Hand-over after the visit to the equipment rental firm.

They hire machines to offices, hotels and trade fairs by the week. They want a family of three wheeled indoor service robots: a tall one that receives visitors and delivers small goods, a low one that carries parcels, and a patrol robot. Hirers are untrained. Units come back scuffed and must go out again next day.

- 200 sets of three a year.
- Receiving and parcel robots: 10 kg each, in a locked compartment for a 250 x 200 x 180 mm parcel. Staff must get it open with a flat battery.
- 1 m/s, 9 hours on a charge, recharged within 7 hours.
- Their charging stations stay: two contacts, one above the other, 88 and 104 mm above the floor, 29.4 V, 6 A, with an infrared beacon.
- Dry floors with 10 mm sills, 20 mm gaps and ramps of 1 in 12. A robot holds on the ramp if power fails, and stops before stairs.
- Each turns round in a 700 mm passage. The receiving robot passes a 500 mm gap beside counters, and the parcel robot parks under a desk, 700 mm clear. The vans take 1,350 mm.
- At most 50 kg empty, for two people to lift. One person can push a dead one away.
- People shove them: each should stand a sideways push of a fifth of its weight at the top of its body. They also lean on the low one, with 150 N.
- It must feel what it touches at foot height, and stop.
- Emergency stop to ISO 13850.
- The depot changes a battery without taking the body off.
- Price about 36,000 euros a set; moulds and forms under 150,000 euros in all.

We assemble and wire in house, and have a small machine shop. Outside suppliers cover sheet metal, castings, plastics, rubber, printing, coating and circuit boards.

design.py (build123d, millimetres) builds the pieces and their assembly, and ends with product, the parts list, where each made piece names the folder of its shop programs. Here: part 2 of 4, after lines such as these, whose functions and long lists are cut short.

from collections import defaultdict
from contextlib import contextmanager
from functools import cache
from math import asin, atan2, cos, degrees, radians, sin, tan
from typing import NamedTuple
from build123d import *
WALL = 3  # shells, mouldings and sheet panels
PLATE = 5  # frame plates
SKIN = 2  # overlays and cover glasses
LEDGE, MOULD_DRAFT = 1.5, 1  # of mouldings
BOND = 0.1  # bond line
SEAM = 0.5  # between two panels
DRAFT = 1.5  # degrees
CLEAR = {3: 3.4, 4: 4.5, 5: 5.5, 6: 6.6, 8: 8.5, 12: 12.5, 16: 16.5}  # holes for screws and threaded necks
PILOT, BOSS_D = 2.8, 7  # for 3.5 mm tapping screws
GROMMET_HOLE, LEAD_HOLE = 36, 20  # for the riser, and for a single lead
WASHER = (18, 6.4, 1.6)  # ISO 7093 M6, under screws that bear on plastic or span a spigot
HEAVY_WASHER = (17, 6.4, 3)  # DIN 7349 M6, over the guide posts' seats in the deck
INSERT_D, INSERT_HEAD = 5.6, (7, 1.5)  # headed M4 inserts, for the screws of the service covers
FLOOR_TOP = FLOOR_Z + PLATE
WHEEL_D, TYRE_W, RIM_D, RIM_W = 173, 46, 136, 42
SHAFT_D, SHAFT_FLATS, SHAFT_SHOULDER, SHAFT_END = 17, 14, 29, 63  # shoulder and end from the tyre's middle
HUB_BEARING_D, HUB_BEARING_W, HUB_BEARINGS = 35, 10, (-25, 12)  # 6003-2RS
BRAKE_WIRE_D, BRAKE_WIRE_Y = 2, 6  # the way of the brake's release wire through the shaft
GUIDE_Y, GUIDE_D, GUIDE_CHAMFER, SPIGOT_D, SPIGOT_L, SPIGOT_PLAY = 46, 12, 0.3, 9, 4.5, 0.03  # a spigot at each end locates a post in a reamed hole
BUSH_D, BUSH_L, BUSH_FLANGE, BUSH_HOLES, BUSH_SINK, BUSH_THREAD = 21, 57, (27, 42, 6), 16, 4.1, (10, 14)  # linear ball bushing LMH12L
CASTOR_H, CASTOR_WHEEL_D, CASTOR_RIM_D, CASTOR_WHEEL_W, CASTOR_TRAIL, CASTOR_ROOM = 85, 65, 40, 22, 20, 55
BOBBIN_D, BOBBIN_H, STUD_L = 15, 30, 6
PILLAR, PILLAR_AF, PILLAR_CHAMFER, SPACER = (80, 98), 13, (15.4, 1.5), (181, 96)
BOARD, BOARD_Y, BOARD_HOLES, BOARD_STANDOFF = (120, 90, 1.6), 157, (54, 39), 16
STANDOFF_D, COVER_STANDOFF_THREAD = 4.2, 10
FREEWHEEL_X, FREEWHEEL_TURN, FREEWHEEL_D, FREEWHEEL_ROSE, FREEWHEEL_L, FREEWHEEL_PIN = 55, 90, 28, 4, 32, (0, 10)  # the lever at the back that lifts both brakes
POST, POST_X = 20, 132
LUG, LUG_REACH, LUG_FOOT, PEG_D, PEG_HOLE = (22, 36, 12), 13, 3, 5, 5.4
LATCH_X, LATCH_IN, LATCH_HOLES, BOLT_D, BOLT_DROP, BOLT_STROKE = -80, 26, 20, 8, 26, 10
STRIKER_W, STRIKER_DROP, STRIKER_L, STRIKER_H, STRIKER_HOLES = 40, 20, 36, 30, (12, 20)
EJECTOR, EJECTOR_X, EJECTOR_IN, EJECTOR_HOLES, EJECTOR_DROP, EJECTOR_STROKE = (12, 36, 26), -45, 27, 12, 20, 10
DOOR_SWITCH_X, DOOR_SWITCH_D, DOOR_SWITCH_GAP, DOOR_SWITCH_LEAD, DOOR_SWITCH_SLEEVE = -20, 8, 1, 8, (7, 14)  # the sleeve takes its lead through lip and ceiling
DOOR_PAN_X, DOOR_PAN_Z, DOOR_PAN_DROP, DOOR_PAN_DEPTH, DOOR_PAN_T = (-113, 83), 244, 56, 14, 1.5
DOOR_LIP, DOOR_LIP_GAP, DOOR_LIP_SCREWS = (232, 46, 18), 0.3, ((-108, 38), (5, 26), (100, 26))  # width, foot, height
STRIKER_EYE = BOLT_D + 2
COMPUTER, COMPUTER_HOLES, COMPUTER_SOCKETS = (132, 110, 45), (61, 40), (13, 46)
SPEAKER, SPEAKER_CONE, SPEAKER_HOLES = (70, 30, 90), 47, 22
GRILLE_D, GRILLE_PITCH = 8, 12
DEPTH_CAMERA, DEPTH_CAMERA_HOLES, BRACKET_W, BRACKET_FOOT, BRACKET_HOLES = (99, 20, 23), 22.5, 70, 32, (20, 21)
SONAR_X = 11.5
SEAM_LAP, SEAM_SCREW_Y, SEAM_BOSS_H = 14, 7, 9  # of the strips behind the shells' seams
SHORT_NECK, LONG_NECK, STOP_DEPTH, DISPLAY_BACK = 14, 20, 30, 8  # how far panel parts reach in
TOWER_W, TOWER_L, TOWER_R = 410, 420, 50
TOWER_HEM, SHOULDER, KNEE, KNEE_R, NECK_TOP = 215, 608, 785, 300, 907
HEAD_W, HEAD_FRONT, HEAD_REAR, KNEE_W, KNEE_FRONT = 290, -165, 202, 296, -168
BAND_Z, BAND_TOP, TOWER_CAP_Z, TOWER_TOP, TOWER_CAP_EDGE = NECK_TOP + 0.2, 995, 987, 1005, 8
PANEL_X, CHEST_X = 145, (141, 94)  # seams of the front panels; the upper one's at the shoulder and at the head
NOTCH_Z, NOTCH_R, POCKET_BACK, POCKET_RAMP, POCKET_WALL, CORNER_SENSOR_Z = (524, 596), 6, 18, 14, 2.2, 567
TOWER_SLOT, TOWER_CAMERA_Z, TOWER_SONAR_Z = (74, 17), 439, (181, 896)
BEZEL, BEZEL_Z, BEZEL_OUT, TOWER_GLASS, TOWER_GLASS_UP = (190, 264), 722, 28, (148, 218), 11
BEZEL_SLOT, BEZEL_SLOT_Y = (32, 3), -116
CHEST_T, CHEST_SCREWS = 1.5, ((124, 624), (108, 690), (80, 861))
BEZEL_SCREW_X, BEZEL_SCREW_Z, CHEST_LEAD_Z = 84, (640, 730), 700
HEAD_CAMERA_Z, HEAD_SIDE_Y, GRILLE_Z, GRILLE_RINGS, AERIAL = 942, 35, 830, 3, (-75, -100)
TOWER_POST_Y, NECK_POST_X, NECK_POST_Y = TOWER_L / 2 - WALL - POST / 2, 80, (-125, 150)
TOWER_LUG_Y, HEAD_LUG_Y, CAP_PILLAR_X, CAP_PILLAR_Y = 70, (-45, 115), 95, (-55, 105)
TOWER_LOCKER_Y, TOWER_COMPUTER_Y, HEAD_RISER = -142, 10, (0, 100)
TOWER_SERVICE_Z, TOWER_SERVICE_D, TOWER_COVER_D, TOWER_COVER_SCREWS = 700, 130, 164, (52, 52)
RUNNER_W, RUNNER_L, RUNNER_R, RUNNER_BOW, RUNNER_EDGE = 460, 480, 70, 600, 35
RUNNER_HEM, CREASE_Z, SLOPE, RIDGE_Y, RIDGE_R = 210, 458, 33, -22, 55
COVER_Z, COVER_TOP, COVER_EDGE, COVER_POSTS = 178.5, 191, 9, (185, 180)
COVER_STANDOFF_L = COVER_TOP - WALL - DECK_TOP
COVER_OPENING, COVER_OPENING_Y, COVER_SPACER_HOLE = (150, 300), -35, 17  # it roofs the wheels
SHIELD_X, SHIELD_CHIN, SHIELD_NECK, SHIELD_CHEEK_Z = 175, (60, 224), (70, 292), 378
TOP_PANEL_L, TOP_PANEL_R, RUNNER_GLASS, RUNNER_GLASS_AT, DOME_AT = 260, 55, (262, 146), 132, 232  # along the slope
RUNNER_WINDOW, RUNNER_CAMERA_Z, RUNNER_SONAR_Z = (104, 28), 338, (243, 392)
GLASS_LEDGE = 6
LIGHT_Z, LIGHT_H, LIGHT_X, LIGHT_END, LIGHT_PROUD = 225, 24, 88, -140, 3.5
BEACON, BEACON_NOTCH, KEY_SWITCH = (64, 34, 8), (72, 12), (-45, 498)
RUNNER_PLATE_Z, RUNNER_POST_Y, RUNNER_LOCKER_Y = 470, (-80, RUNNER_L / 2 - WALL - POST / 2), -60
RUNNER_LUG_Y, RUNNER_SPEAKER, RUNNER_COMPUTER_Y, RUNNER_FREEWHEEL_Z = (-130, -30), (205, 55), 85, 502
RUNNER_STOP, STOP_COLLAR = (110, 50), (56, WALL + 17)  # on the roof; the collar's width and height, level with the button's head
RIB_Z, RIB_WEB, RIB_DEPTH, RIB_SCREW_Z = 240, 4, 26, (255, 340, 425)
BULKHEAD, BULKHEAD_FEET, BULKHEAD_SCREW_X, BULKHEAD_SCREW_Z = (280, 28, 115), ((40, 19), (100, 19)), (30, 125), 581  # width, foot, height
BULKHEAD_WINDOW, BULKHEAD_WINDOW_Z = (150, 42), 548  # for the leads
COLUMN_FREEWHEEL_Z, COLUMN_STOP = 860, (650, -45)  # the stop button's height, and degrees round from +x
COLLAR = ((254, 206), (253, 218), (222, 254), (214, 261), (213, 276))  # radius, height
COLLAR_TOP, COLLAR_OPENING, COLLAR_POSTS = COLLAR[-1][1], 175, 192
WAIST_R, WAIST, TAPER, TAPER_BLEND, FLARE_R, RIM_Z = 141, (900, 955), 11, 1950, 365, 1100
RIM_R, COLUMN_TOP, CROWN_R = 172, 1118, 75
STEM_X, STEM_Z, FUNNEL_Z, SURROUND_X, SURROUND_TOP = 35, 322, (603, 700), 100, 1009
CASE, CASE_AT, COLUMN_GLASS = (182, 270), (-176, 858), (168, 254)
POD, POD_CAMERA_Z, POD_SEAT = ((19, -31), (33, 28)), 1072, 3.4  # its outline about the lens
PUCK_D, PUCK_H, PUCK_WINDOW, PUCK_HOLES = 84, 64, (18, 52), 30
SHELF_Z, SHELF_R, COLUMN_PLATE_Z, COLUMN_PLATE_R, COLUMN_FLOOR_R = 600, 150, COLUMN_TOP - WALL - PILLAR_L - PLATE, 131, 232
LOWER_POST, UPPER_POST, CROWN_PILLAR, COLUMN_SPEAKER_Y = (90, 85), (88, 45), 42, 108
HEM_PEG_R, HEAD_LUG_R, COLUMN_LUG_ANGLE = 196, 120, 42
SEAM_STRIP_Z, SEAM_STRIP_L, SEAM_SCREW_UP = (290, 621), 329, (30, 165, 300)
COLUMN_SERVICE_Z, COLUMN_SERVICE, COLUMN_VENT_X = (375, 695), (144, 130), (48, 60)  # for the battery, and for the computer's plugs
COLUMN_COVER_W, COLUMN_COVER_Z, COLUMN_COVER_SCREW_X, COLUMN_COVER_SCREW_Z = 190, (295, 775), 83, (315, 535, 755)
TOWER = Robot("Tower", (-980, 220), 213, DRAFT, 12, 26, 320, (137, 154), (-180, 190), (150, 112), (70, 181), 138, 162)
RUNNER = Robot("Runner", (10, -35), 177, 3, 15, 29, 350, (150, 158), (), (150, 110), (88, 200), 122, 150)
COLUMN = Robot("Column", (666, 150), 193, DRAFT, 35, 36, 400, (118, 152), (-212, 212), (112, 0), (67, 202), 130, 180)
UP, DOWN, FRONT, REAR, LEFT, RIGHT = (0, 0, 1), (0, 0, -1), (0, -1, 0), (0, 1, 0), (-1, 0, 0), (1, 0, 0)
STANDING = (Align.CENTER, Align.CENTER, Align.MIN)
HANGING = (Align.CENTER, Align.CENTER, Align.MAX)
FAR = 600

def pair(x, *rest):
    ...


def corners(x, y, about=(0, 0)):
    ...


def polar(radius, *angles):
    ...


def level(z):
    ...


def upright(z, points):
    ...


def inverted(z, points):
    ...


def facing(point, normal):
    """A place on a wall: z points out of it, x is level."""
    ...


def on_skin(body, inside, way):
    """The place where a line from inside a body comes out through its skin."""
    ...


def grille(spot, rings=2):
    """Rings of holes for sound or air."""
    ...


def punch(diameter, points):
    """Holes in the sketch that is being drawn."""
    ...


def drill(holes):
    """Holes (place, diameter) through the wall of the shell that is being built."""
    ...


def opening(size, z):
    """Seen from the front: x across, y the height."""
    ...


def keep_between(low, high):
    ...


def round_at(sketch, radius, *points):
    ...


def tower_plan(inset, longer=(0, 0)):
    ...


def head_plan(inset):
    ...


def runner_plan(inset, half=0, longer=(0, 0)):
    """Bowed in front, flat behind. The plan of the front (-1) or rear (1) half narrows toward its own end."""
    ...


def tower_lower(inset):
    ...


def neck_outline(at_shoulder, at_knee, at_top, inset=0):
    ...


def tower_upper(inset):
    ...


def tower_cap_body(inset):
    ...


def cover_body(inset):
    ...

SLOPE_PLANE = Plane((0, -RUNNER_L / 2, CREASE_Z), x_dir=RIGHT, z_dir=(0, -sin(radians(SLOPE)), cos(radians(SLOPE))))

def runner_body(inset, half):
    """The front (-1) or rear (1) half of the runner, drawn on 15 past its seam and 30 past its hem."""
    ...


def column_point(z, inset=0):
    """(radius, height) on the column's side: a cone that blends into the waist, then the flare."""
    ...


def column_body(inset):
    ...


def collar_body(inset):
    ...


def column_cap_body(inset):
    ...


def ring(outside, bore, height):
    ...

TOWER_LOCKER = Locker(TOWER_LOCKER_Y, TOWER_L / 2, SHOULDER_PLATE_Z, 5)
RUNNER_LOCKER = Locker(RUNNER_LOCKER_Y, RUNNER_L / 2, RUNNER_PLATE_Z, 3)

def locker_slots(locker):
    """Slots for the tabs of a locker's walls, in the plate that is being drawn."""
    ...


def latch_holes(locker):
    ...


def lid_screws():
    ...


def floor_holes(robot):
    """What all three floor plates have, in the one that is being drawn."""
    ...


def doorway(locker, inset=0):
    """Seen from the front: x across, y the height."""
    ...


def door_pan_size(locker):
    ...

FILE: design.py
def door_pan(locker):
    """Its four flanges are stitch-welded (TIG) to the door's back, which makes a box that doesn't twist. The open corners vent it."""
    size, t = door_pan_size(locker), DOOR_PAN_T
    with BuildPart() as part:
        for plane, (across, along) in ((Plane.XZ, size), (Plane.YZ, size[::-1])):
            with BuildSketch(plane):
                with Locations((0, DOOR_PAN_DEPTH)):
                    RectangleRounded(across, 2 * DOOR_PAN_DEPTH, 2 * t)
                    RectangleRounded(across - 2 * t, 2 * (DOOR_PAN_DEPTH - t), t, mode=Mode.SUBTRACT)
                Rectangle(FAR, 2 * DOOR_PAN_DEPTH, mode=Mode.INTERSECT)
            extrude(amount=along / 2 - 3 * t, both=True)
    return part.part


def make_tower_door_pan():
    return door_pan(TOWER_LOCKER)


def make_runner_door_pan():
    return door_pan(RUNNER_LOCKER)


def angle_bracket(width, foot, height):
    """Bent sheet: the foot lies on z = 0 and runs toward +y, the leg stands on y = 0."""
    with BuildPart() as part:
        with BuildSketch(Plane.YZ) as side:
            Polygon((0, 0), (foot, 0), (foot, WALL), (WALL, WALL), (WALL, height), (0, height), align=None)
            round_at(side, 2 * WALL, (0, 0))
            round_at(side, WALL, (WALL, WALL))
        extrude(amount=width / 2, both=True)
        fillet(part.edges().filter_by(Axis.Z).group_by(Axis.Y)[-1] + part.edges().filter_by(Axis.Y).group_by(Axis.Z)[-1], 4)
    return part.part


def make_striker():
    with BuildPart() as part:
        add(angle_bracket(STRIKER_W, STRIKER_L, STRIKER_H))
        drill([(Pos(0, LATCH_IN), STRIKER_EYE)] + [(facing((x, 0, z), FRONT), CLEAR[3]) for x, z in pair(*STRIKER_HOLES)])
    return part.part


def door_lip_holes():
    """(x, distance from the outer corner, diameter): for its screws, the bolt and the tips of the latch's screws, the ejector and the door switch."""
    latch, ejector = LATCH_IN - DOOR_LIP_GAP, EJECTOR_IN - DOOR_LIP_GAP
    holes = [(*p, CLEAR[4]) for p in DOOR_LIP_SCREWS] + [(LATCH_X, latch, STRIKER_EYE)] + [(LATCH_X + x, latch, CLEAR[5]) for x, in pair(LATCH_HOLES)]
    return holes + [(x, ejector + y, CLEAR[3]) for x in (EJECTOR_X, DOOR_SWITCH_X) for y, in pair(EJECTOR_HOLES)] + [(DOOR_SWITCH_X, ejector, DOOR_SWITCH_LEAD)]


def make_door_lip():
    """It hangs behind the gap over the door, so that no card or blade reaches the bolt."""
    with BuildPart() as part:
        add(angle_bracket(*DOOR_LIP))
        drill([(Pos(x, y), diameter) for x, y, diameter in door_lip_holes()])
    return part.part


def camera_bracket(z):
    with BuildPart() as part:
        add(angle_bracket(BRACKET_W, BRACKET_FOOT, z - FLOOR_TOP + DEPTH_CAMERA[2] / 2))
        drill([(spot, CLEAR[4]) for spot in upright(0, pair(*BRACKET_HOLES))] + [(facing(p, FRONT), CLEAR[3]) for p in pair(DEPTH_CAMERA_HOLES, 0, z - FLOOR_TOP)])
    return part.part


def make_tower_camera_bracket():
    return camera_bracket(TOWER_CAMERA_Z)


def make_runner_camera_bracket():
    return camera_bracket(RUNNER_CAMERA_Z)


def lug(fixing, back=LUG_REACH - WALL, room=None, size=LUG):
    """A gusseted bracket that is bonded to a shell on its +x side. Its fixing is a screw, or a peg that drops into a plate."""
    (length, width, height), toe = size, LUG_REACH - size[0]
    with BuildPart() as part:
        with BuildSketch():
            with Locations((toe, 0)):
                Rectangle(2 * length if room else length, width, align=(Align.MIN, Align.CENTER))
        extrude(amount=height, taper=0.55)
        if room:
            add(room, mode=Mode.INTERSECT)
        with BuildSketch(Plane((back, 0, height), x_dir=LEFT, z_dir=DOWN)):
            RectangleRounded(2 * length, width - 2 * SKIN, 1.5, align=(Align.MIN, Align.CENTER))
        extrude(amount=height - LUG_FOOT, taper=MOULD_DRAFT, mode=Mode.SUBTRACT)
        with BuildSketch(Plane.XZ):
            Polygon((toe, LUG_FOOT + 1), (back - 3, height), (toe, height), align=None)
        extrude(amount=width, both=True, mode=Mode.SUBTRACT)
        if fixing == "peg":
            Cone(PEG_D / 2 - 0.1, PEG_D / 2, PLATE, align=HANGING)
            chamfer(part.edges().group_by(Axis.Z)[0], 0.8)
        else:
            Hole(CLEAR[4] / 2)
    return part.part


def make_screw_lug():
    return lug("screw")


def make_peg_lug():
    return lug("peg")


def screen_block(size, inset, depth):
    """It widens toward the back. With an inset, it is the room inside a screen's frame."""
    more = depth * tan(radians(MOULD_DRAFT)) - inset
    with BuildPart() as block:
        with BuildSketch(level(-depth)):
            RectangleRounded(size[0] + 2 * more, size[1] + 2 * more, 10 + more)
        extrude(amount=depth - (SKIN + BOND + LEDGE if inset else 0), taper=MOULD_DRAFT)
        fillet(block.faces().sort_by(Axis.Z)[-1].edges(), 1 if inset else 2.5)
    return block.part


def screen_frame(size, glass, glass_up, depth):
    """A hollow frame whose face lies on z = 0; the display's glass is bonded on a ledge, flush with the face."""
    with BuildPart() as part:
        add(screen_block(size, 0, depth))
        add(screen_block(size, WALL, depth), mode=Mode.SUBTRACT)
        with BuildSketch():
            with Locations((0, glass_up)):
                RectangleRounded(glass[0] + 0.8, glass[1] + 0.8, 3.4)
        extrude(amount=-SKIN - BOND, mode=Mode.SUBTRACT)
        with BuildSketch():
            with Locations((0, glass_up)):
                RectangleRounded(glass[0] - 11, glass[1] - 11, 3)
        extrude(amount=-depth, mode=Mode.SUBTRACT)
    return part.part

# ---------------------------------------------------------------- Tower

TOWER_LUG_X = TOWER_W / 2 - WALL - BOND - LUG_REACH
HEAD_LUG_X = HEAD_W / 2 - WALL + 0.3 - LUG_REACH
CHEST_OUT = BOND + CHEST_T
HEAD_SPEAKER_X = HEAD_W / 2 - WALL - 2 - SPEAKER[1] / 2
TOWER_BRACKET_Y = -TOWER_L / 2 + WALL + SEAM + DEPTH_CAMERA[1]
CORNER = (TOWER_W / 2 - TOWER_R, TOWER_R - TOWER_L / 2)  # centre of the right front corner
DIAGONAL = Plane((0, 0, 0), x_dir=(1, -1, 0), z_dir=(-1, -1, 0))
NOTCH_LAP = CORNER[0] - PANEL_X  # how far a notch runs on past the corner's round


def neck_posts():
    return [p for y in NECK_POST_Y for p in pair(NECK_POST_X, y)]


def cap_pillars():
    return [p for y in CAP_PILLAR_Y for p in pair(CAP_PILLAR_X, y)]


def bracket_screws(y):
    return pair(BRACKET_HOLES[0], y + BRACKET_HOLES[1])


def make_tower_floor_plate():
    with BuildPart() as part:
        with BuildSketch():
            add(tower_plan(WALL + SEAM))
            floor_holes(TOWER)
            punch(CLEAR[6], corners(POST_X, TOWER_POST_Y))
            punch(PEG_HOLE, corners(TOWER_LUG_X, TOWER_LUG_Y))
            punch(4, bracket_screws(TOWER_BRACKET_Y) + lid_screws())
            locker_slots(TOWER_LOCKER)
        extrude(amount=PLATE)
    return part.part


def make_shoulder_plate():
    with BuildPart() as part:
        with BuildSketch():
            add(tower_plan(WALL + SEAM))
            with Locations(*pair(PANEL_X - 2 + TOWER_R, CORNER[1] + NOTCH_LAP + 14 - TOWER_R)):  # room for the pockets and their cables
                RectangleRounded(2 * TOWER_R, 2 * TOWER_R, 5, mode=Mode.SUBTRACT)
            punch(CLEAR[6], corners(POST_X, TOWER_POST_Y) + neck_posts())
            punch(4, corners(TOWER_LUG_X, TOWER_LUG_Y) + corners(*COMPUTER_HOLES, (0, TOWER_COMPUTER_Y)))
            punch(GROMMET_HOLE, [TOWER.riser])
            locker_slots(TOWER_LOCKER)
            latch_holes(TOWER_LOCKER)
        extrude(amount=PLATE)
    return part.part


def head_speaker_screws():
    return corners(HEAD_SPEAKER_X, SPEAKER_HOLES, (0, HEAD_SIDE_Y))


def make_head_plate():
    with BuildPart() as part:
        with BuildSketch():
            add(head_plan(WALL + SEAM))
            with Locations((0, HEAD_FRONT)):  # the chest panel's nuts pass here, and stop button and freewheel lever behind
                RectangleRounded(2 * CHEST_X[1], 30, 5, mode=Mode.SUBTRACT)
            with Locations((0, HEAD_REAR), (FREEWHEEL_X, HEAD_REAR)):
                RectangleRounded(36, 2 * STOP_DEPTH + 6, 5, mode=Mode.SUBTRACT)
            punch(CLEAR[6], neck_posts() + cap_pillars())
            punch(4, [p for y in HEAD_LUG_Y for p in pair(HEAD_LUG_X, y)])
            punch(CLEAR[4], head_speaker_screws())
            punch(GROMMET_HOLE, [HEAD_RISER])
        extrude(amount=PLATE)
    return part.part


def lower_panel():
    with BuildSketch() as outline:
        with Locations((0, TOWER_HEM)):
            RectangleRounded(2 * PANEL_X - SEAM, SHOULDER - TOWER_HEM, 1, align=(Align.CENTER, Align.MIN))
        punch(CLEAR[4], [p for z in TOWER_LOCKER.panel_screws for p in pair(POST_X, z)])
    return outline.sketch


def make_tower_front_panel():
    with BuildPart() as part:
        with BuildSketch():
            add(lower_panel())
            with Locations((0, TOWER_CAMERA_Z)):
                RectangleRounded(*TOWER_SLOT, 5, mode=Mode.SUBTRACT)
        extrude(amount=WALL)
    return part.part


def make_tower_rear_panel():
    with BuildPart() as part:
        with BuildSketch():
            add(lower_panel())
            add(doorway(TOWER_LOCKER), mode=Mode.SUBTRACT)
        extrude(amount=WALL)
    return part.part


def corner_notch(inset=0):
    """Seen from the side: y across, then the height."""
    with BuildSketch() as notch:
        with Locations((CORNER[1] + NOTCH_LAP - inset, sum(NOTCH_Z) / 2)):
            RectangleRounded(2 * TOWER_R, NOTCH_Z[1] - NOTCH_Z[0] - 2 * inset, NOTCH_R - inset, align=(Align.MAX, Align.CENTER))
    return notch.sketch


def make_tower_right_side():
    with BuildPart() as part:
        add(tower_lower(0))
        add(tower_lower(WALL), mode=Mode.SUBTRACT)
        keep_between(TOWER_HEM, SHOULDER)
        split(bisect_by=Plane.YZ.offset(PANEL_X + SEAM / 2))
        extrude(Plane.YZ * corner_notch(), amount=FAR, mode=Mode.SUBTRACT)
    return part.part


def make_tower_left_side():
    with BuildPart() as part:
        add(make_tower_right_side())
        mirror(about=Plane.YZ, mode=Mode.REPLACE)
    return part.part


def corner_sensor_spot():
    return facing((*polar(POCKET_BACK, -45)[0], CORNER_SENSOR_Z), (1, -1, 0))


def corner_plan(inset):
    """The tower's plan about the centre of its right front corner."""
    return Pos(-CORNER[0], -CORNER[1]) * tower_plan(inset)


def pocket_recess(wall):
    """The recess in a corner, with a ramp for its floor; with a wall, the outside of the pocket."""
    low, high, back = NOTCH_Z[0] + WALL - wall, NOTCH_Z[1] - WALL + wall, POCKET_BACK - wall
    with BuildPart() as recess:
        with BuildSketch(DIAGONAL):
            Polygon((back, low + POCKET_RAMP), (TOWER_R, low), (2 * TOWER_R, low), (2 * TOWER_R, high), (TOWER_R, high), (back, high - 1), align=None)
        extrude(amount=2 * TOWER_R, both=True)
        with Locations((WALL - wall - NOTCH_LAP, NOTCH_LAP - WALL + wall, 0)):
            Box(FAR, FAR, 2 * FAR, align=(Align.MIN, Align.MAX, Align.MIN), mode=Mode.INTERSECT)
    return recess.part


def make_corner_pocket():
    """It is the same on both sides of its diagonal, so it fits left and right. Its flange is bonded inside the side panel."""
    outline = Plane.YZ * (Pos(-CORNER[1], 0) * corner_notch(0.3))
    with BuildPart() as part:
        with BuildSketch(DIAGONAL):
            low, high, draft = NOTCH_Z[0] + 0.35, NOTCH_Z[1] - 0.35, 0.4
            Polygon((POCKET_BACK, low), (TOWER_R, low + draft), (TOWER_R, high - draft), (POCKET_BACK, high), align=None)
        extrude(amount=TOWER_R, both=True)
        extrude(corner_plan(WALL + BOND), amount=SHOULDER, mode=Mode.SUBTRACT)
        add(pocket_recess(POCKET_WALL))
        extrude(corner_plan(0), amount=SHOULDER, mode=Mode.INTERSECT)
        extrude(outline, amount=FAR, both=True, mode=Mode.INTERSECT)
        extrude(outline.mirror(DIAGONAL), amount=FAR, both=True, mode=Mode.INTERSECT)
        with BuildSketch(level(NOTCH_Z[0] - 10)):
            Circle(TOWER_R - WALL - BOND)
            Circle(TOWER_R - WALL - BOND - LEDGE, mode=Mode.SUBTRACT)
            Rectangle(TOWER_R, TOWER_R, align=(Align.MIN, Align.MAX), mode=Mode.INTERSECT)
        extrude(amount=NOTCH_Z[1] - NOTCH_Z[0] + 20)
        add(pocket_recess(0), mode=Mode.SUBTRACT)
        drill([(corner_sensor_spot(), CLEAR[12])])
    return part.part


CHEST_LEAN = atan2(KNEE_FRONT + TOWER_L / 2, KNEE - SHOULDER), atan2(HEAD_FRONT - KNEE_FRONT, NECK_TOP - KNEE)  # below and above the knee


def chest_spot(x, z, out=0):
    """On the housing's front, below or above its bend."""
    lean = CHEST_LEAN[z > KNEE]
    return facing((x, KNEE_FRONT + (z - KNEE) * tan(lean), z), (0, -cos(lean), sin(lean))) * Pos(0, 0, out)


def chest_outline():
    return neck_outline(*CHEST_X, CHEST_X[1])


def chest_screw_spots():
    return [chest_spot(*p) for x, z in CHEST_SCREWS for p in pair(x, z)]


def chest_sonar_spots():
    return [chest_spot(*p) for p in pair(SONAR_X, TOWER_SONAR_Z[1])]


def bezel_screw_spots():
    return [chest_spot(x, z) for z in BEZEL_SCREW_Z for x, in pair(BEZEL_SCREW_X)]


def chest_holes():
    holes = [(spot, CLEAR[4]) for spot in chest_screw_spots() + bezel_screw_spots()] + [(spot, CLEAR[12]) for spot in chest_sonar_spots()]
    return holes + [(chest_spot(0, CHEST_LEAD_Z), LEAD_HOLE)]


def tower_stop_spot():
    return on_skin(tower_upper(0), (0, 0, GRILLE_Z), REAR)


def tower_freewheel_spot():
    return Pos(FREEWHEEL_X, 0) * tower_stop_spot()


def tower_cover_spot():
    return on_skin(tower_upper(0), (0, 0, TOWER_SERVICE_Z), REAR)


def tower_cover_screw_spots():
    return [tower_cover_spot() * Pos(*p) for p in corners(*TOWER_COVER_SCREWS)]


def housing_holes():
    body, holes = tower_upper(0), chest_holes() + [(tower_stop_spot(), CLEAR[16]), (tower_freewheel_spot(), CLEAR[16])]
    for way in (LEFT, RIGHT):
        holes += grille(on_skin(body, (0, HEAD_SIDE_Y, GRILLE_Z), way), GRILLE_RINGS)
    return holes + [(tower_cover_spot(), TOWER_SERVICE_D)] + [(spot, INSERT_D) for spot in tower_cover_screw_spots()]


def make_tower_housing():
    with BuildPart() as part:
        add(tower_upper(0))
        add(tower_upper(WALL), mode=Mode.SUBTRACT)
        keep_between(SHOULDER + SEAM, NECK_TOP)
        drill(housing_holes())
    return part.part


def make_tower_service_cover():  # it goes on last, when the computer's leads are plugged in, and has its vent
    with BuildPart() as part:
        with BuildSketch():
            Circle(TOWER_COVER_D / 2)
            punch(CLEAR[4], corners(*TOWER_COVER_SCREWS))
            punch(GRILLE_D, [spot for spot, _ in grille(Location())])
        extrude(amount=CHEST_T)
    return part.part


def make_chest_panel():  # it lies on the housing's front
    knee_shift = tan((CHEST_LEAN[0] - CHEST_LEAN[1]) / 2)
    back, face = [[chest_spot(0, SHOULDER + SEAM, out), chest_spot(0, KNEE, out) * Pos(0, -out * knee_shift), chest_spot(0, NECK_TOP - SEAM, out)] for out in (BOND, CHEST_OUT)]
    outline = [(spot.position.Y, spot.position.Z) for spot in back + face[::-1]]
    with BuildPart() as part:
        with BuildSketch(Plane.YZ) as side:
            Polygon(*outline, align=None)
            round_at(side, KNEE_R - BOND, outline[1])
            round_at(side, KNEE_R - CHEST_OUT, outline[4])
        extrude(amount=FAR, both=True)
        extrude(Plane.XZ * chest_outline(), amount=FAR, mode=Mode.INTERSECT)
        drill(chest_holes())
    return part.part


BEZEL_SPOT = chest_spot(0, BEZEL_Z, BEZEL_OUT)


def make_tower_bezel():
    to_bezel, face = BEZEL_SPOT.inverse(), SKIN + BOND + LEDGE
    with BuildPart() as part:
        add(screen_frame(BEZEL, TOWER_GLASS, TOWER_GLASS_UP, BEZEL_OUT))
        with BuildSketch():
            with Locations((0, BEZEL_SLOT_Y)):
                SlotOverall(*BEZEL_SLOT)
        extrude(amount=-face, taper=MOULD_DRAFT, mode=Mode.SUBTRACT)
        with Locations(*[to_bezel * spot for spot in bezel_screw_spots()]):  # bosses
            Cone(BOSS_D / 2 - 0.3, BOSS_D / 2, BEZEL_OUT - face, align=STANDING)
            Cone(PILOT / 2 + 0.08, PILOT / 2 - 0.15, BEZEL_OUT - face, align=STANDING, mode=Mode.SUBTRACT)
        add(to_bezel * tower_upper(-CHEST_OUT), mode=Mode.SUBTRACT)
    return part.part


def band_spots():
    places = (0, HEAD_FRONT), (HEAD_W / 2, HEAD_SIDE_Y), (0, HEAD_REAR), (-HEAD_W / 2, HEAD_SIDE_Y)
    return [facing((*place, HEAD_CAMERA_Z), way) for place, way in zip(places, (FRONT, RIGHT, REAR, LEFT))]


def make_head_band():
    with BuildPart() as part:
        with BuildSketch(level(BAND_Z)):
            add(head_plan(0))
            add(head_plan(WALL), mode=Mode.SUBTRACT)
        extrude(amount=BAND_TOP - BAND_Z)
        drill([(spot, CLEAR[16]) for spot in band_spots()])
    return part.part


def tower_cap_holes():
    return [(spot, CLEAR[6]) for spot in upright(TOWER_TOP, cap_pillars())] + [(Pos(*AERIAL, TOWER_TOP), CLEAR[12])]


def make_tower_cap():
    with BuildPart() as part:
        add(tower_cap_body(0))
        add(tower_cap_body(WALL), mode=Mode.SUBTRACT)
        keep_between(TOWER_CAP_Z, TOWER_TOP + 1)
        drill(tower_cap_holes())
    return part.part


# ---------------------------------------------------------------- Runner

RUNNER_BRACKET_Y = -RUNNER_L / 2 + WALL + 3.5 + DEPTH_CAMERA[1]
SHIELD_R = RUNNER_BOW + BOND


def runner_posts():
    return [p for y in RUNNER_POST_Y for p in pair(POST_X, y)]


def runner_lug_spots():
    return [Location((side * (RUNNER_W / 2 - WALL - BOND - LUG_REACH + y * tan(radians(DRAFT))), y, FLOOR_TOP), (0, 0, 90 - side * (90 + DRAFT)))
            for y in RUNNER_LUG_Y for side in (-1, 1)]


def runner_speaker_screws():
    return [(RUNNER_SPEAKER[0], RUNNER_SPEAKER[1] + y) for y, in pair(SPEAKER_HOLES)]


def make_runner_floor_plate():
    with BuildPart() as part:
        with BuildSketch():
            add(runner_plan(WALL + SEAM, -1))
            add(runner_plan(WALL + SEAM + 0.1, 1), mode=Mode.INTERSECT)
            floor_holes(RUNNER)
            punch(CLEAR[6], runner_posts())
            punch(PEG_HOLE, [(spot.position.X, spot.position.Y) for spot in runner_lug_spots()])
            punch(4, bracket_screws(RUNNER_BRACKET_Y) + lid_screws())
            punch(CLEAR[4], runner_speaker_screws())
            locker_slots(RUNNER_LOCKER)
        extrude(amount=PLATE)
    return part.part


def bulkhead_feet():
    return [p for foot in BULKHEAD_FEET for p in pair(*foot)]


def make_runner_top_plate():
    front, rear = RUNNER_POST_Y[0] - POST, RUNNER_L / 2 - WALL - SEAM
    with BuildPart() as part:
        with BuildSketch():
            with Locations((0, (front + rear) / 2)):
                RectangleRounded(2 * RUNNER.riser[0] + 2 * GROMMET_HOLE - 10, rear - front, 45)
            punch(CLEAR[6], runner_posts())
            punch(4, corners(*COMPUTER_HOLES, (0, RUNNER_COMPUTER_Y)) + bulkhead_feet())
            punch(GROMMET_HOLE, [RUNNER.riser])
            locker_slots(RUNNER_LOCKER)
            latch_holes(RUNNER_LOCKER)
        extrude(amount=PLATE)
    return part.part


def bulkhead_screws():
    """Across, and up from the top plate."""
    return [p for x in BULKHEAD_SCREW_X for p in pair(x, BULKHEAD_SCREW_Z - RUNNER_PLATE_Z - PLATE)]


def make_roof_bulkhead():  # it carries the roof, and holds the front shell down on its pegs
    with BuildPart() as part:
        add(angle_bracket(*BULKHEAD))
        extrude(Plane.XZ * opening(BULKHEAD_WINDOW, BULKHEAD_WINDOW_Z - RUNNER_PLATE_Z - PLATE), amount=-WALL, mode=Mode.SUBTRACT)
        drill([(spot, CLEAR[4]) for spot in upright(0, bulkhead_feet()) + [facing((x, 0, z), FRONT) for x, z in bulkhead_screws()]])
    return part.part


def cover_opening():
    """For the scanner and the battery."""
    return opening(COVER_OPENING, COVER_OPENING_Y)


def cover_holes():
    holes = ((CLEAR[4], RUNNER.cover_posts), (COVER_SPACER_HOLE, corners(*SPACER)), (GROMMET_HOLE, [RUNNER.riser]))
    return [(spot, diameter) for diameter, points in holes for spot in upright(COVER_TOP, points)]


def make_runner_base_cover():
    with BuildPart() as part:
        add(cover_body(0))
        add(cover_body(WALL), mode=Mode.SUBTRACT)
        keep_between(COVER_Z, COVER_TOP + 1)
        extrude(cover_opening(), amount=FAR, mode=Mode.SUBTRACT)
        drill(cover_holes())
    return part.part


def camera_window(more=0):
    with BuildSketch() as window:
        with Locations((0, RUNNER_CAMERA_Z)):
            RectangleRounded(RUNNER_WINDOW[0] + 2 * more, RUNNER_WINDOW[1] + 2 * more, 6 + more)
    return window.sketch


def runner_front_windows():
    """Seen from the front: for the depth camera, and for the back of the display."""
    rise = sin(radians(SLOPE))
    with BuildSketch() as windows:
        add(camera_window(1))
        with Locations((0, CREASE_Z + RUNNER_GLASS_AT * rise)):
            RectangleRounded(RUNNER_GLASS[0] - 2 * GLASS_LEDGE, (RUNNER_GLASS[1] - 2 * GLASS_LEDGE) * rise, 6)
    return windows.sketch


def runner_sonar_spots():
    return [on_skin(runner_body(0, -1), p, FRONT) for z in RUNNER_SONAR_Z for p in pair(SONAR_X, 0, z)]


def light_lead_spots():
    return [on_skin(runner_body(0, -1), p, FRONT) for p in pair(LIGHT_X + 12, 0, LIGHT_Z + 3)]


def key_switch_spot():
    return on_skin(runner_body(0, -1), (0, *KEY_SWITCH), LEFT)

def runner_front_holes():
    holes = [(spot, CLEAR[12]) for spot in runner_sonar_spots()] + [(spot, 5) for spot in light_lead_spots()]
    return holes + [(key_switch_spot(), CLEAR[16]), (SLOPE_PLANE.location * Pos(0, DOME_AT), CLEAR[16])]


def runner_stop_spot():
    return on_skin(runner_body(0, 1), (*RUNNER_STOP, RUNNER_PLATE_Z), UP)


def runner_freewheel_spot():
    return facing((FREEWHEEL_X, RUNNER_L / 2, RUNNER_FREEWHEEL_Z), REAR)


def make_stop_collar():
    """Keeps a leaning arm off the stop button, which clamps it to the roof."""
    bore, radius, height = CLEAR[16] / 2, STOP_COLLAR[0] / 2, STOP_COLLAR[1]
    return turned((bore, 0), (radius, 0), (radius, height), (radius - WALL, height), (radius - WALL, WALL), (bore, WALL))


def rib_screw_spots(way):
    return [on_skin(runner_body(0, 1), (0, SEAM_SCREW_Y, z), way) for z in RIB_SCREW_Z]


def runner_rear_holes():
    body = runner_body(0, 1)
    screws = RUNNER_LOCKER.screw_spots(RUNNER_L / 2, REAR) + rib_screw_spots(LEFT) + rib_screw_spots(RIGHT)
    holes = [(spot, CLEAR[4]) for spot in screws] + [(runner_stop_spot(), CLEAR[16]), (runner_freewheel_spot(), CLEAR[16])]
    holes += grille(on_skin(body, (0, RUNNER_SPEAKER[1], FLOOR_TOP + SPEAKER_CONE), RIGHT))
    return holes + grille(on_skin(body, (0, RUNNER_COMPUTER_Y + 20, RUNNER_PLATE_Z + 45), RIGHT))


def runner_shell(half, windows, holes):
    with BuildPart() as part:
        add(runner_body(0, half))
        add(runner_body(WALL, half), mode=Mode.SUBTRACT)
        with Locations((0, half * (SEAM + FAR) / 2, RUNNER_HEM)):
            Box(FAR, FAR, FAR, align=STANDING, mode=Mode.INTERSECT)
        extrude(Plane.XZ * windows, amount=-half * FAR, mode=Mode.SUBTRACT)
        drill(holes)
    return part.part


def make_runner_front_shell():
    return runner_shell(-1, runner_front_windows(), runner_front_holes())


def make_runner_rear_shell():
    return runner_shell(1, doorway(RUNNER_LOCKER), runner_rear_holes())


def seam_bosses(spots):
    """Bosses for tapping screws, on the strip that is being built; each place lies on the outside of the shell."""
    with Locations(*[spot * Pos(0, 0, -WALL - 1) for spot in spots]):
        Cylinder(BOSS_D / 2 + 0.5, SEAM_BOSS_H, align=HANGING)
        Hole(PILOT / 2, SEAM_BOSS_H)
        Cylinder(PILOT / 2, WALL, align=STANDING, mode=Mode.SUBTRACT)


def runner_lining(half, depth, reach):
    """A layer inside one half of the runner, from the seam on, on the right side."""
    with BuildPart() as layer:
        with Locations((SEAM / 2, half * reach / 2, RIB_Z)):
            Box(FAR, reach, FAR, align=(Align.MIN, Align.CENTER, Align.MIN))
        add(runner_body(WALL + BOND, half), mode=Mode.INTERSECT)
        add(runner_body(depth, half), mode=Mode.SUBTRACT)
    return layer.part


@cache
def make_right_seam_rib():  # bonded in the front shell; the rear shell laps on to it
    spots = [facing((x, 0, RUNNER_PLATE_Z + PLATE + z), REAR) for x, z in bulkhead_screws() if x > 0]
    with BuildPart() as part:
        for half in (-1, 1):
            add(runner_lining(half, 2 * WALL + BOND, SEAM_LAP))
        add(runner_lining(-1, RIB_DEPTH, RIB_WEB))
        with Locations(*spots):
            Cylinder(BOSS_D / 2 + 1, SEAM_BOSS_H + WALL, align=HANGING)
            Hole(PILOT / 2, SEAM_BOSS_H + WALL)
        seam_bosses(rib_screw_spots(RIGHT))
    return part.part


def make_left_seam_rib():
    with BuildPart() as part:
        add(make_right_seam_rib())
        mirror(about=Plane.YZ, mode=Mode.REPLACE)
    return part.part


def shield_face():
    """The shield's back, on the bow of the front; it ends under the top panel."""
    side = [SHIELD_CHIN, SHIELD_NECK, (SHIELD_X, SHIELD_CHEEK_Z), (SHIELD_X, FAR)]
    with BuildPart() as block:
        with BuildSketch(Plane.XZ) as outline:
            Polygon(*side, *[(-x, z) for x, z in reversed(side)], align=None)
            for corner, radius in zip(side, (18, 40, 50)):
                round_at(outline, radius, *pair(*corner))
            add(camera_window(), mode=Mode.SUBTRACT)
            punch(CLEAR[12], [p for z in RUNNER_SONAR_Z for p in pair(SONAR_X, z)])
        extrude(amount=FAR)
        split(bisect_by=SLOPE_PLANE.offset(-1.3), keep=Keep.BOTTOM)
        with Locations((0, RUNNER_BOW - RUNNER_L / 2)):
            Cylinder(SHIELD_R, FAR, align=STANDING, mode=Mode.INTERSECT)
    return block.faces().sort_by(SortBy.AREA).filter_by(GeomType.CYLINDER)[-1]


def make_runner_shield():
    with BuildPart() as part:
        thicken(shield_face(), SKIN)
    return part.part


def make_runner_top_panel():
    """Drawn in the plane of the slope; its front edge follows the shield's face."""
    def crease(x):
        return x, (RUNNER_BOW - ((SHIELD_R + SKIN) ** 2 - x ** 2) ** 0.5) / cos(radians(SLOPE))
    with BuildPart() as part:
        with BuildSketch() as outline:
            with BuildLine():
                ThreePointArc(crease(-SHIELD_X), crease(0), crease(SHIELD_X))
                Polyline(crease(SHIELD_X), *reversed(pair(SHIELD_X, TOP_PANEL_L)), crease(-SHIELD_X))
            make_face()
            round_at(outline, TOP_PANEL_R, *pair(SHIELD_X, TOP_PANEL_L))
            with Locations((0, RUNNER_GLASS_AT)):
                RectangleRounded(RUNNER_GLASS[0] + 0.8, RUNNER_GLASS[1] + 0.8, 3.4, mode=Mode.SUBTRACT)
            punch(CLEAR[16], [(0, DOME_AT)])
        extrude(amount=SKIN)
    return part.part


def light_band(proud, margin):
    """A band round the right front corner, about z = 0: turned over, it fits the left one."""
    with BuildPart() as part:
        with BuildSketch():
            add(runner_plan(-proud, -1))
            add(runner_plan(-BOND, -1), mode=Mode.SUBTRACT)
            with Locations((0, LIGHT_END - margin)):
                Rectangle(FAR, FAR, align=(Align.MIN, Align.MAX), mode=Mode.INTERSECT)
        extrude(amount=LIGHT_H, both=True)
        with BuildSketch(Plane.XZ):
            with Locations((LIGHT_X + margin, 0)):
                RectangleRounded(FAR, LIGHT_H - 2 * margin, 8 - margin, align=(Align.MIN, Align.CENTER))
        extrude(amount=FAR, mode=Mode.INTERSECT)
    return part.part


def make_light_diffuser():
    with BuildPart() as part:
        add(light_band(LIGHT_PROUD, 0))
        add(light_band(LIGHT_PROUD - 1.5, 4), mode=Mode.SUBTRACT)
    return part.part


# ---------------------------------------------------------------- Column

def column_spot(z, angle=-90):
    """On the column's skin, so many degrees round from +x."""
    (r, high), (inner, low) = column_point(z), column_point(z, 1)
    return Rot(0, 0, angle) * facing((r, 0, high), (r - inner, 0, high - low))


def column_lug_angles(half):
    return [half * COLUMN_LUG_ANGLE, half * (180 - COLUMN_LUG_ANGLE)]


def collar_posts():
    return polar(COLLAR_POSTS, 60, 120, 240, 300)


def make_column_floor_plate():
    with BuildPart() as part:
        with BuildSketch():
            Circle(COLUMN_FLOOR_R)
            floor_holes(COLUMN)
            punch(CLEAR[6], corners(*LOWER_POST) + collar_posts())
        extrude(amount=PLATE)
    return part.part


def make_column_shelf():
    with BuildPart() as part:
        with BuildSketch():
            Circle(SHELF_R)
            punch(CLEAR[6], corners(*LOWER_POST) + corners(*UPPER_POST))
            punch(4, corners(*COMPUTER_HOLES))
            punch(GROMMET_HOLE, [COLUMN.riser])
        extrude(amount=PLATE)
    return part.part


def make_column_top_plate():
    with BuildPart() as part:
        with BuildSketch():
            Circle(COLUMN_PLATE_R)
            punch(CLEAR[6], corners(*UPPER_POST) + corners(CROWN_PILLAR, CROWN_PILLAR))
            punch(4, polar(HEAD_LUG_R, *column_lug_angles(-1), *column_lug_angles(1)))
            punch(CLEAR[4], pair(SPEAKER_HOLES, COLUMN_SPEAKER_Y))
            punch(GROMMET_HOLE, [(0, 0)])
        extrude(amount=PLATE)
    return part.part


def column_stop_spot():
    return column_spot(*COLUMN_STOP)


def column_freewheel_spot():
    return column_spot(COLUMN_FREEWHEEL_Z, 90)


def collar_holes():
    pegs = polar(HEM_PEG_R, *column_lug_angles(-1), *column_lug_angles(1))
    return [(spot, CLEAR[6]) for spot in upright(COLLAR_TOP, collar_posts())] + [(spot, PEG_HOLE) for spot in upright(COLLAR_TOP, pegs)]


def make_column_collar():
    with BuildPart() as part:
        add(collar_body(0))
        add(collar_body(WALL), mode=Mode.SUBTRACT)
        keep_between(COLLAR[0][1], COLLAR_TOP + 1)
        Cylinder(COLLAR_OPENING, FAR, align=STANDING, mode=Mode.SUBTRACT)
        drill(collar_holes())
    return part.part


def column_spots_beside(angle, distance, heights):
    """On the column's skin, so far to the left of the plane through its axis at that angle."""
    return [column_spot(z, angle + degrees(asin(distance / column_point(z)[0]))) for z in heights]


def seam_screw_heights(*strips):
    return [z + up for z in strips for up in SEAM_SCREW_UP]


def column_seam_screw_spots():
    heights = seam_screw_heights(*SEAM_STRIP_Z)
    return column_spots_beside(0, SEAM_SCREW_Y, heights) + column_spots_beside(180, -SEAM_SCREW_Y, heights)


def column_cover_screw_spots():
    return [spot for x, in pair(COLUMN_COVER_SCREW_X) for spot in column_spots_beside(90, x, COLUMN_COVER_SCREW_Z)]


def column_holes(half):
    holes = [(column_spot(POD_CAMERA_Z, angle), CLEAR[16]) for angle in (0, half * 90, 180)]
    if half < 0:
        return holes + [(column_spot(CASE_AT[1]), LEAD_HOLE), (column_stop_spot(), CLEAR[16])]
    holes += [(spot, CLEAR[4]) for spot in column_seam_screw_spots()] + [(spot, INSERT_D) for spot in column_cover_screw_spots()]
    return holes + [(column_freewheel_spot(), CLEAR[16])] + grille(column_spot(COLUMN_PLATE_Z - SPEAKER_CONE, 90))


def column_half(half):
    with BuildPart() as part:
        add(column_body(0))
        add(column_body(WALL), mode=Mode.SUBTRACT)
        with Locations((0, half * (SEAM + FAR) / 2, COLLAR_TOP + 0.2)):
            Box(FAR, FAR, RIM_Z - COLLAR_TOP - 0.4, align=STANDING, mode=Mode.INTERSECT)
        for z in COLUMN_SERVICE_Z if half > 0 else ():
            extrude(Plane.XZ * opening(COLUMN_SERVICE, z), amount=-FAR, mode=Mode.SUBTRACT)
        drill(column_holes(half))
    return part.part


def make_column_front_half():
    return column_half(-1)


def make_column_rear_half():
    return column_half(1)


def column_cover_holes():
    rows = [COLUMN_SERVICE_Z[1] + k * GRILLE_PITCH for k in range(-2, 3)]
    vents = [spot for aside in COLUMN_VENT_X for x, in pair(aside) for spot in column_spots_beside(90, x, rows)]
    return [(spot, CLEAR[4]) for spot in column_cover_screw_spots()] + [(spot, GRILLE_D) for spot in vents]


def make_column_service_cover():  # it goes on last, when the computer's leads are plugged in, and has its vent
    with BuildPart() as part:
        with Locations((0, 0, COLUMN_COVER_Z[0])):
            Box(COLUMN_COVER_W, FAR, COLUMN_COVER_Z[1] - COLUMN_COVER_Z[0], align=(Align.CENTER, Align.MIN, Align.MIN))
        add(column_body(-WALL), mode=Mode.INTERSECT)
        add(column_body(0), mode=Mode.SUBTRACT)
        drill(column_cover_holes())
    return part.part


def column_lining(z, width, outside, inside):
    """A layer between two depths under the column's skin, along its right seam."""
    with BuildPart() as layer:
        with Locations((0, 0, z)):
            Box(FAR, width, SEAM_STRIP_L, align=(Align.MIN, Align.CENTER, Align.MIN))
        add(Rot(0, 0, 90) * column_body(outside), mode=Mode.INTERSECT)
        add(Rot(0, 0, 90) * column_body(inside), mode=Mode.SUBTRACT)
    return layer.part


def seam_strip(z):
    """Bonded in the front half; the rear half is screwed to it. With bosses on both sides of its rib, it fits left and right."""
    with BuildPart() as part:
        add(column_lining(z, 2 * SEAM_LAP, WALL + BOND, 2 * WALL + BOND))
        add(column_lining(z, WALL, WALL + 1, WALL + SEAM_BOSS_H))
        seam_bosses([spot for y, in pair(SEAM_SCREW_Y) for spot in column_spots_beside(0, y, seam_screw_heights(z))])
    return part.part


def make_lower_seam_strip():
    return seam_strip(SEAM_STRIP_Z[0])


def make_upper_seam_strip():
    return seam_strip(SEAM_STRIP_Z[1])


def column_room(radius, z):
    """The room inside the column, from a lug that stands there."""
    return Pos(-radius, 0, -z) * column_body(WALL + BOND)


def make_hem_lug():
    return lug("peg", column_point(COLLAR_TOP + LUG[2], WALL + 2.5)[0] - HEM_PEG_R, column_room(HEM_PEG_R, COLLAR_TOP))


def make_head_lug():
    top = COLUMN_PLATE_Z + PLATE
    return lug("screw", column_point(top, WALL + 2.5)[0] - HEAD_LUG_R, column_room(HEAD_LUG_R, top))


def inset_outline():
    """Seen from the front: stem, funnel and the surround of the screen."""
    side = [(STEM_X, STEM_Z), (STEM_X, FUNNEL_Z[0]), (SURROUND_X, FUNNEL_Z[1] + 10), (SURROUND_X, SURROUND_TOP)]
    with BuildSketch() as outline:
        Polygon(*side, *[(-x, z) for x, z in reversed(side)], align=None)
        for corner, radius in zip(side, (8, 90, 50, 22)):
            round_at(outline, radius, *pair(*corner))
    return outline.sketch


def overlay(outline, low, high):
    """A thin piece that lies on the column's front."""
    with BuildPart() as part:
        extrude(Plane.XZ * outline, amount=FAR)
        keep_between(low, high)
        add(column_body(-BOND - SKIN), mode=Mode.INTERSECT)
        add(column_body(-BOND), mode=Mode.SUBTRACT)
    return part.part


def make_column_inset():
    return overlay(inset_outline(), STEM_Z - 1, FUNNEL_Z[1])  # it ends under the screen's surround


CASE_SPOT, CASE_DEPTH = facing((0, *CASE_AT), FRONT), 80


def make_column_screen_case():
    with BuildPart() as part:
        add(overlay(inset_outline(), FUNNEL_Z[1] + 0.2, SURROUND_TOP + 1))
        add(CASE_SPOT * screen_block(CASE, WALL, CASE_DEPTH), mode=Mode.SUBTRACT)
        add(CASE_SPOT * screen_frame(CASE, COLUMN_GLASS, 0, CASE_DEPTH))
        add(column_body(-BOND), mode=Mode.SUBTRACT)
    return part.part


def make_camera_pod():
    """The dark patch round a head camera, about the camera's axis."""
    to_pod = column_spot(POD_CAMERA_Z).inverse()
    with BuildPart() as part:
        with BuildSketch() as outline:
            Polygon(*POD, *[(-x, y) for x, y in reversed(POD)], align=None)
            round_at(outline, 22, *pair(*POD[0]))
        extrude(amount=20, both=True)
        add(to_pod * column_body(-BOND - SKIN), mode=Mode.INTERSECT)
        with Locations((0, 0, POD_SEAT)):
            Cylinder(21.5, 10, align=HANGING)
        add(to_pod * column_body(-BOND), mode=Mode.SUBTRACT)
        Hole(CLEAR[16] / 2)
    return part.part


def puck_screws():
    return polar(PUCK_HOLES, 90, 210, 330)


def column_cap_holes():
    holes = [(spot, CLEAR[6]) for spot in upright(COLUMN_TOP, corners(CROWN_PILLAR, CROWN_PILLAR))]
    return holes + [(spot, CLEAR[4]) for spot in upright(COLUMN_TOP, puck_screws())] + [(Pos(0, 0, COLUMN_TOP), LEAD_HOLE)]


def make_column_cap():
    with BuildPart() as part:
        add(column_cap_body(0))
        add(column_cap_body(WALL), mode=Mode.SUBTRACT)
        keep_between(RIM_Z, COLUMN_TOP + 1)
        drill(column_cap_holes())
    return part.part


# ---------------------------------------------------------------- Bought parts

BUTTON_HEAD = {3: (5.7, 1.65, 2), 4: (7.6, 2.2, 2.5), 5: (9.5, 2.75, 3), 6: (10.5, 3.3, 4)}  # ISO 7380: head, its height, key
CAP_HEAD = {4: (7, 3), 6: (10, 5)}  # ISO 4762: head, key
NUT = {4: (7, 3.2), 12: (18, 6), 16: (24, 8)}  # ISO 4032 and, from M12, ISO 4035: across flats, height


def key_socket(top, key, depth):
    with BuildSketch(level(top)) as hexagon:
        RegularPolygon(key / 2, 6, major_radius=False)
    extrude(hexagon.sketch, amount=-depth, mode=Mode.SUBTRACT)


def make_button_screw(size, length):
    head, height, key = BUTTON_HEAD[size]
    with BuildPart() as part:
        with BuildSketch(Plane.XZ):
            with BuildLine():
                Polyline((key * 0.65, height), (0, height), (0, -length), (size * 0.4, -length), (size / 2, size * 0.1 - length), (size / 2, 0), (head / 2, 0), (head / 2, height * 0.15))
                RadiusArc((head / 2, height * 0.15), (key * 0.65, height), -head * 0.55)
            make_face()
        revolve(axis=Axis.Z)
        key_socket(height, key, height * 0.6)
    return part.part


def make_security_screw():  # button head M4 x 12, with a pin in its socket
    with BuildPart() as part:
        add(make_button_screw(4, 12))
        Cylinder(0.5, BUTTON_HEAD[4][1], align=STANDING)
    return part.part


def make_cap_screw(size, length):
    head, key = CAP_HEAD[size]
    with BuildPart() as part:
        Cylinder(head / 2, size, align=STANDING)
        Cylinder(size / 2, length, align=HANGING)
        key_socket(size, key, 0.55 * size)
    return part.part


def make_skid_screw():  # ISO 10642 M6 x 16
    with BuildPart() as part:
        add(turned((0, -16), (3, -16), (3, -3.72), (6.72, 0), (0, 0)))
        key_socket(0, 4, 2.5)
    return part.part


def make_insert():
    """Pressed in hot from behind, up to its head; its knurl is not drawn."""
    head, height = INSERT_HEAD[0] / 2, INSERT_HEAD[1]
    return turned((2, 0.2 - WALL), (INSERT_D / 2, 0.2 - WALL), (INSERT_D / 2, 0), (head, 0), (head, height), (2, height))


def make_tapping_screw():  # 3.5 x 13
    with BuildPart() as part:
        with BuildSketch(Plane.XZ):
            Polygon((0, -13), (0.35, -13), (1.75, -10.2), (1.75, 0), (3.3, 0), (3.3, 1.7), (2.25, 2.9), (0, 2.9), align=None)
        revolve(axis=Axis.Z)
    return part.part


def make_nut(size):
    flats, height = NUT[size]
    with BuildPart() as part:
        with BuildSketch():
            RegularPolygon(flats / 2, 6, major_radius=False)
            Circle(size / 2, mode=Mode.SUBTRACT)
        extrude(amount=height)
        with BuildSketch(Plane.XZ):
            Polygon((0, 0), (flats / 2, 0), (flats / 2 + height / 2, height / 2 - 0.5), (flats / 2 + height / 2, height / 2 + 0.5), (flats / 2, height), (0, height), align=None)
        revolve(axis=Axis.Z, mode=Mode.INTERSECT)
    return part.part


def make_lock_nut():  # ISO 10511 M4
    with BuildPart() as part:
        add(make_nut(4))
        add(turned((2, NUT[4][1]), (3.3, NUT[4][1]), (2.8, 5), (2, 5)))
    return part.part


def make_heavy_washer():
    return ring(*HEAVY_WASHER)


def make_washer():
    return ring(*WASHER)


def make_board_standoff():
    return ring(STANDOFF_D, 3, BOARD_STANDOFF)


def make_cover_standoff():
    with BuildPart() as part:
        with BuildSketch():
            RegularPolygon(NUT[4][0] / 2, 6, major_radius=False)
        extrude(amount=COVER_STANDOFF_L)
        Cylinder(2, STUD_L, align=HANGING)
        with Locations((0, 0, COVER_STANDOFF_L)):
            Hole(2, COVER_STANDOFF_THREAD)
    return part.part


def turned(*section):
    with BuildPart() as part:
        with BuildSketch(Plane.XZ):
            Polygon(*section, align=None)
        revolve(axis=Axis.Z)
    return part.part


# The hub motor lies along z, about the middle of its tyre, with its shaft toward -z
STATOR_R, YOKE_R, STACK, MAGNET_R, TEETH, MAGNETS = 58, 46, 26, (58.6, 62), 27, 30


def make_hub_stator():
    with BuildPart() as part:
        with Locations((0, 0, -SHAFT_END)):
            Cylinder(SHAFT_D / 2, SHAFT_END + HUB_BEARINGS[1] + HUB_BEARING_W, align=STANDING)
        with Locations(*pair(SHAFT_FLATS / 2 + 5, 0, -SHAFT_SHOULDER)):
            Box(10, SHAFT_D, SHAFT_END, align=HANGING, mode=Mode.SUBTRACT)
        with Locations((0, 0, HUB_BEARINGS[0] + HUB_BEARING_W)):
            Cylinder(11, HUB_BEARINGS[1] - HUB_BEARINGS[0] - HUB_BEARING_W, align=STANDING)
        Cylinder(YOKE_R - 2, 4)
        with BuildSketch():
            Circle(YOKE_R)
            Circle(YOKE_R - 5, mode=Mode.SUBTRACT)
            with PolarLocations((YOKE_R + STATOR_R - 1) / 2, TEETH):
                Rectangle(STATOR_R - YOKE_R + 0.8, 5)
        extrude(amount=STACK / 2, both=True)
        with Locations((0, 0, -SHAFT_END)):
            Cylinder(4, SHAFT_END - 8, align=STANDING, mode=Mode.SUBTRACT)
            with Locations((0, BRAKE_WIRE_Y)):
                Cylinder(BRAKE_WIRE_D / 2, SHAFT_END + 8, align=STANDING, mode=Mode.SUBTRACT)
    return part.part


def make_hub_winding():
    with BuildPart() as part:
        with PolarLocations(YOKE_R + 4.5, TEETH):
            Box(9, 9.5, STACK + 7)
            Box(9, 5, STACK, mode=Mode.SUBTRACT)
        with BuildSketch(level(STACK / 2 + 2)):
            Circle(YOKE_R + 3)
            Circle(YOKE_R - 1, mode=Mode.SUBTRACT)
        extrude(amount=3)
    return part.part


def make_hub_encoder():
    with BuildPart() as part:
        with BuildSketch(level(-2)):
            Circle(32)
            Circle(11, mode=Mode.SUBTRACT)
        extrude(amount=-1.6)
        with Locations((20, 0, -3.6)):
            Box(6, 6, 9, align=HANGING)
    return part.part


def make_hub_brake():
    """Magnet and armature, on the stator; with the coil off, its springs clamp the disc. The wire and yoke of its hand release are not drawn."""
    return turned((12, 2), (40, 2), (40, 18.8), (23.5, 18.8), (23.5, 11.5), (12, 11.5))


def make_hub_brake_disc():
    return turned((HUB_BEARING_D / 2 + 5, 19), (40, 19), (40, RIM_W / 2), (HUB_BEARING_D / 2 + 5, RIM_W / 2))


def make_hub_magnets():
    with BuildPart() as part:
        with BuildSketch():
            Circle(MAGNET_R[1])
            Circle(MAGNET_R[0], mode=Mode.SUBTRACT)
            with PolarLocations(MAGNET_R[0], MAGNETS):
                Rectangle(5, 1, mode=Mode.SUBTRACT)
        extrude(amount=STACK / 2, both=True)
    return part.part


def make_hub_rotor():
    rim, side, seat, bearing = RIM_D / 2, RIM_W / 2, HUB_BEARING_D / 2, HUB_BEARINGS[1]
    return turned((MAGNET_R[1], -side), (rim, -side), (rim, side + 3), (30, side + 3), (24, side + 6), (0, side + 6), (0, side + 3), (seat - 3, side + 3),
                  (seat - 3, bearing + HUB_BEARING_W), (seat, bearing + HUB_BEARING_W), (seat, bearing), (seat + 5, bearing), (seat + 5, side), (MAGNET_R[1], side))


def make_hub_cover():
    rim, side, seat, bearing = RIM_D / 2, RIM_W / 2, HUB_BEARING_D / 2, HUB_BEARINGS[0]
    with BuildPart() as part:
        add(turned((rim, -side), (seat + 5, -side), (seat + 5, bearing + HUB_BEARING_W), (seat, bearing + HUB_BEARING_W), (seat, bearing), (seat - 3, bearing),
                   (seat - 3, bearing - 1), (SHAFT_D / 2 + 0.2, bearing - 1), (SHAFT_D / 2 + 0.2, -side - 6), (24, -side - 6), (30, -side - 3), (rim, -side - 3)))
        with Locations((0, 0, -side - 3)), PolarLocations(rim - 3.5, 8):
            Cylinder(3, 2, align=HANGING)
    return part.part


def make_hub_tyre():
    with BuildPart() as part:
        with BuildSketch(Plane.XZ) as section:
            with Locations((RIM_D / 2, 0)):
                Rectangle((WHEEL_D - RIM_D) / 2, TYRE_W, align=(Align.MIN, Align.CENTER))
            fillet(section.vertices().group_by(Axis.X)[-1], 9)
            with Locations((WHEEL_D / 2, -7), (WHEEL_D / 2, 7)):
                Rectangle(5, 2.5, mode=Mode.SUBTRACT)
        revolve(axis=Axis.Z)
    return part.part


def make_hub_bearing_inner():
    return turned((SHAFT_D / 2, 0), (11.4, 0), (11.4, 3), (14, 3), (14, 7), (11.4, 7), (11.4, HUB_BEARING_W), (SHAFT_D / 2, HUB_BEARING_W))


def make_hub_bearing_outer():
    return turned((11.5, 0), (HUB_BEARING_D / 2, 0), (HUB_BEARING_D / 2, HUB_BEARING_W), (11.5, HUB_BEARING_W), (11.5, 7.1), (14.05, 7.1), (14.05, 2.9), (11.5, 2.9))


def make_bush():
    """It stands on its flange; its balls are not drawn."""
    width, length, height = BUSH_FLANGE
    with BuildPart() as part:
        with BuildSketch():
            Circle(length / 2)
            Rectangle(width, length, mode=Mode.INTERSECT)
        extrude(amount=height)
        Cylinder(BUSH_D / 2 - 0.01, BUSH_L, align=STANDING)
        chamfer(part.faces().sort_by(Axis.Z)[-1].edges(), 0.5)
        Hole(GUIDE_D / 2 + 0.02)
        with Locations(*inverted(0, [(0, y) for y, in pair(BUSH_HOLES)])):
            CounterBoreHole(CLEAR[4] / 2, 3.75, BUSH_SINK)
    return part.part


CROWN_Z = CASTOR_H - 14  # underside of the fork's head


def make_castor_stem():
    section = (0, -3.5), (10, -3.5), (10, -0.1), (6, -0.1), (6, 4), (20, 4), (20, 7), (17, 9), (5, 9), (5, 29), (0, 29)
    with BuildPart() as part:
        add(turned(*[(r, CROWN_Z + z) for r, z in section]))
        with BuildSketch(level(CASTOR_H)):
            RegularPolygon(8.5, 6, major_radius=False)
        extrude(amount=-5)
    return part.part


def make_castor_fork():
    axle = (CASTOR_TRAIL, CASTOR_WHEEL_D / 2)
    with BuildPart() as part:
        with BuildSketch(Plane.YZ):
            Polygon((-14, CROWN_Z + 1), (CASTOR_TRAIL - 7, axle[1] - 4), (CASTOR_TRAIL + 8, axle[1] - 1), (14, CROWN_Z + 1), align=None)
            with Locations(axle):
                Circle(8)
        extrude(amount=CASTOR_WHEEL_W / 2 + 3, both=True)
        Box(CASTOR_WHEEL_W + 1, 100, 2 * CASTOR_H, mode=Mode.SUBTRACT)
        with Locations((0, 0, CROWN_Z)):
            Cylinder(20, 3.95, align=STANDING)
            Cylinder(6.04, 4, align=STANDING, mode=Mode.SUBTRACT)
        with Locations((0, *axle)):
            Cylinder(4, CASTOR_WHEEL_W + 9, rotation=(0, 90, 0))
    return part.part
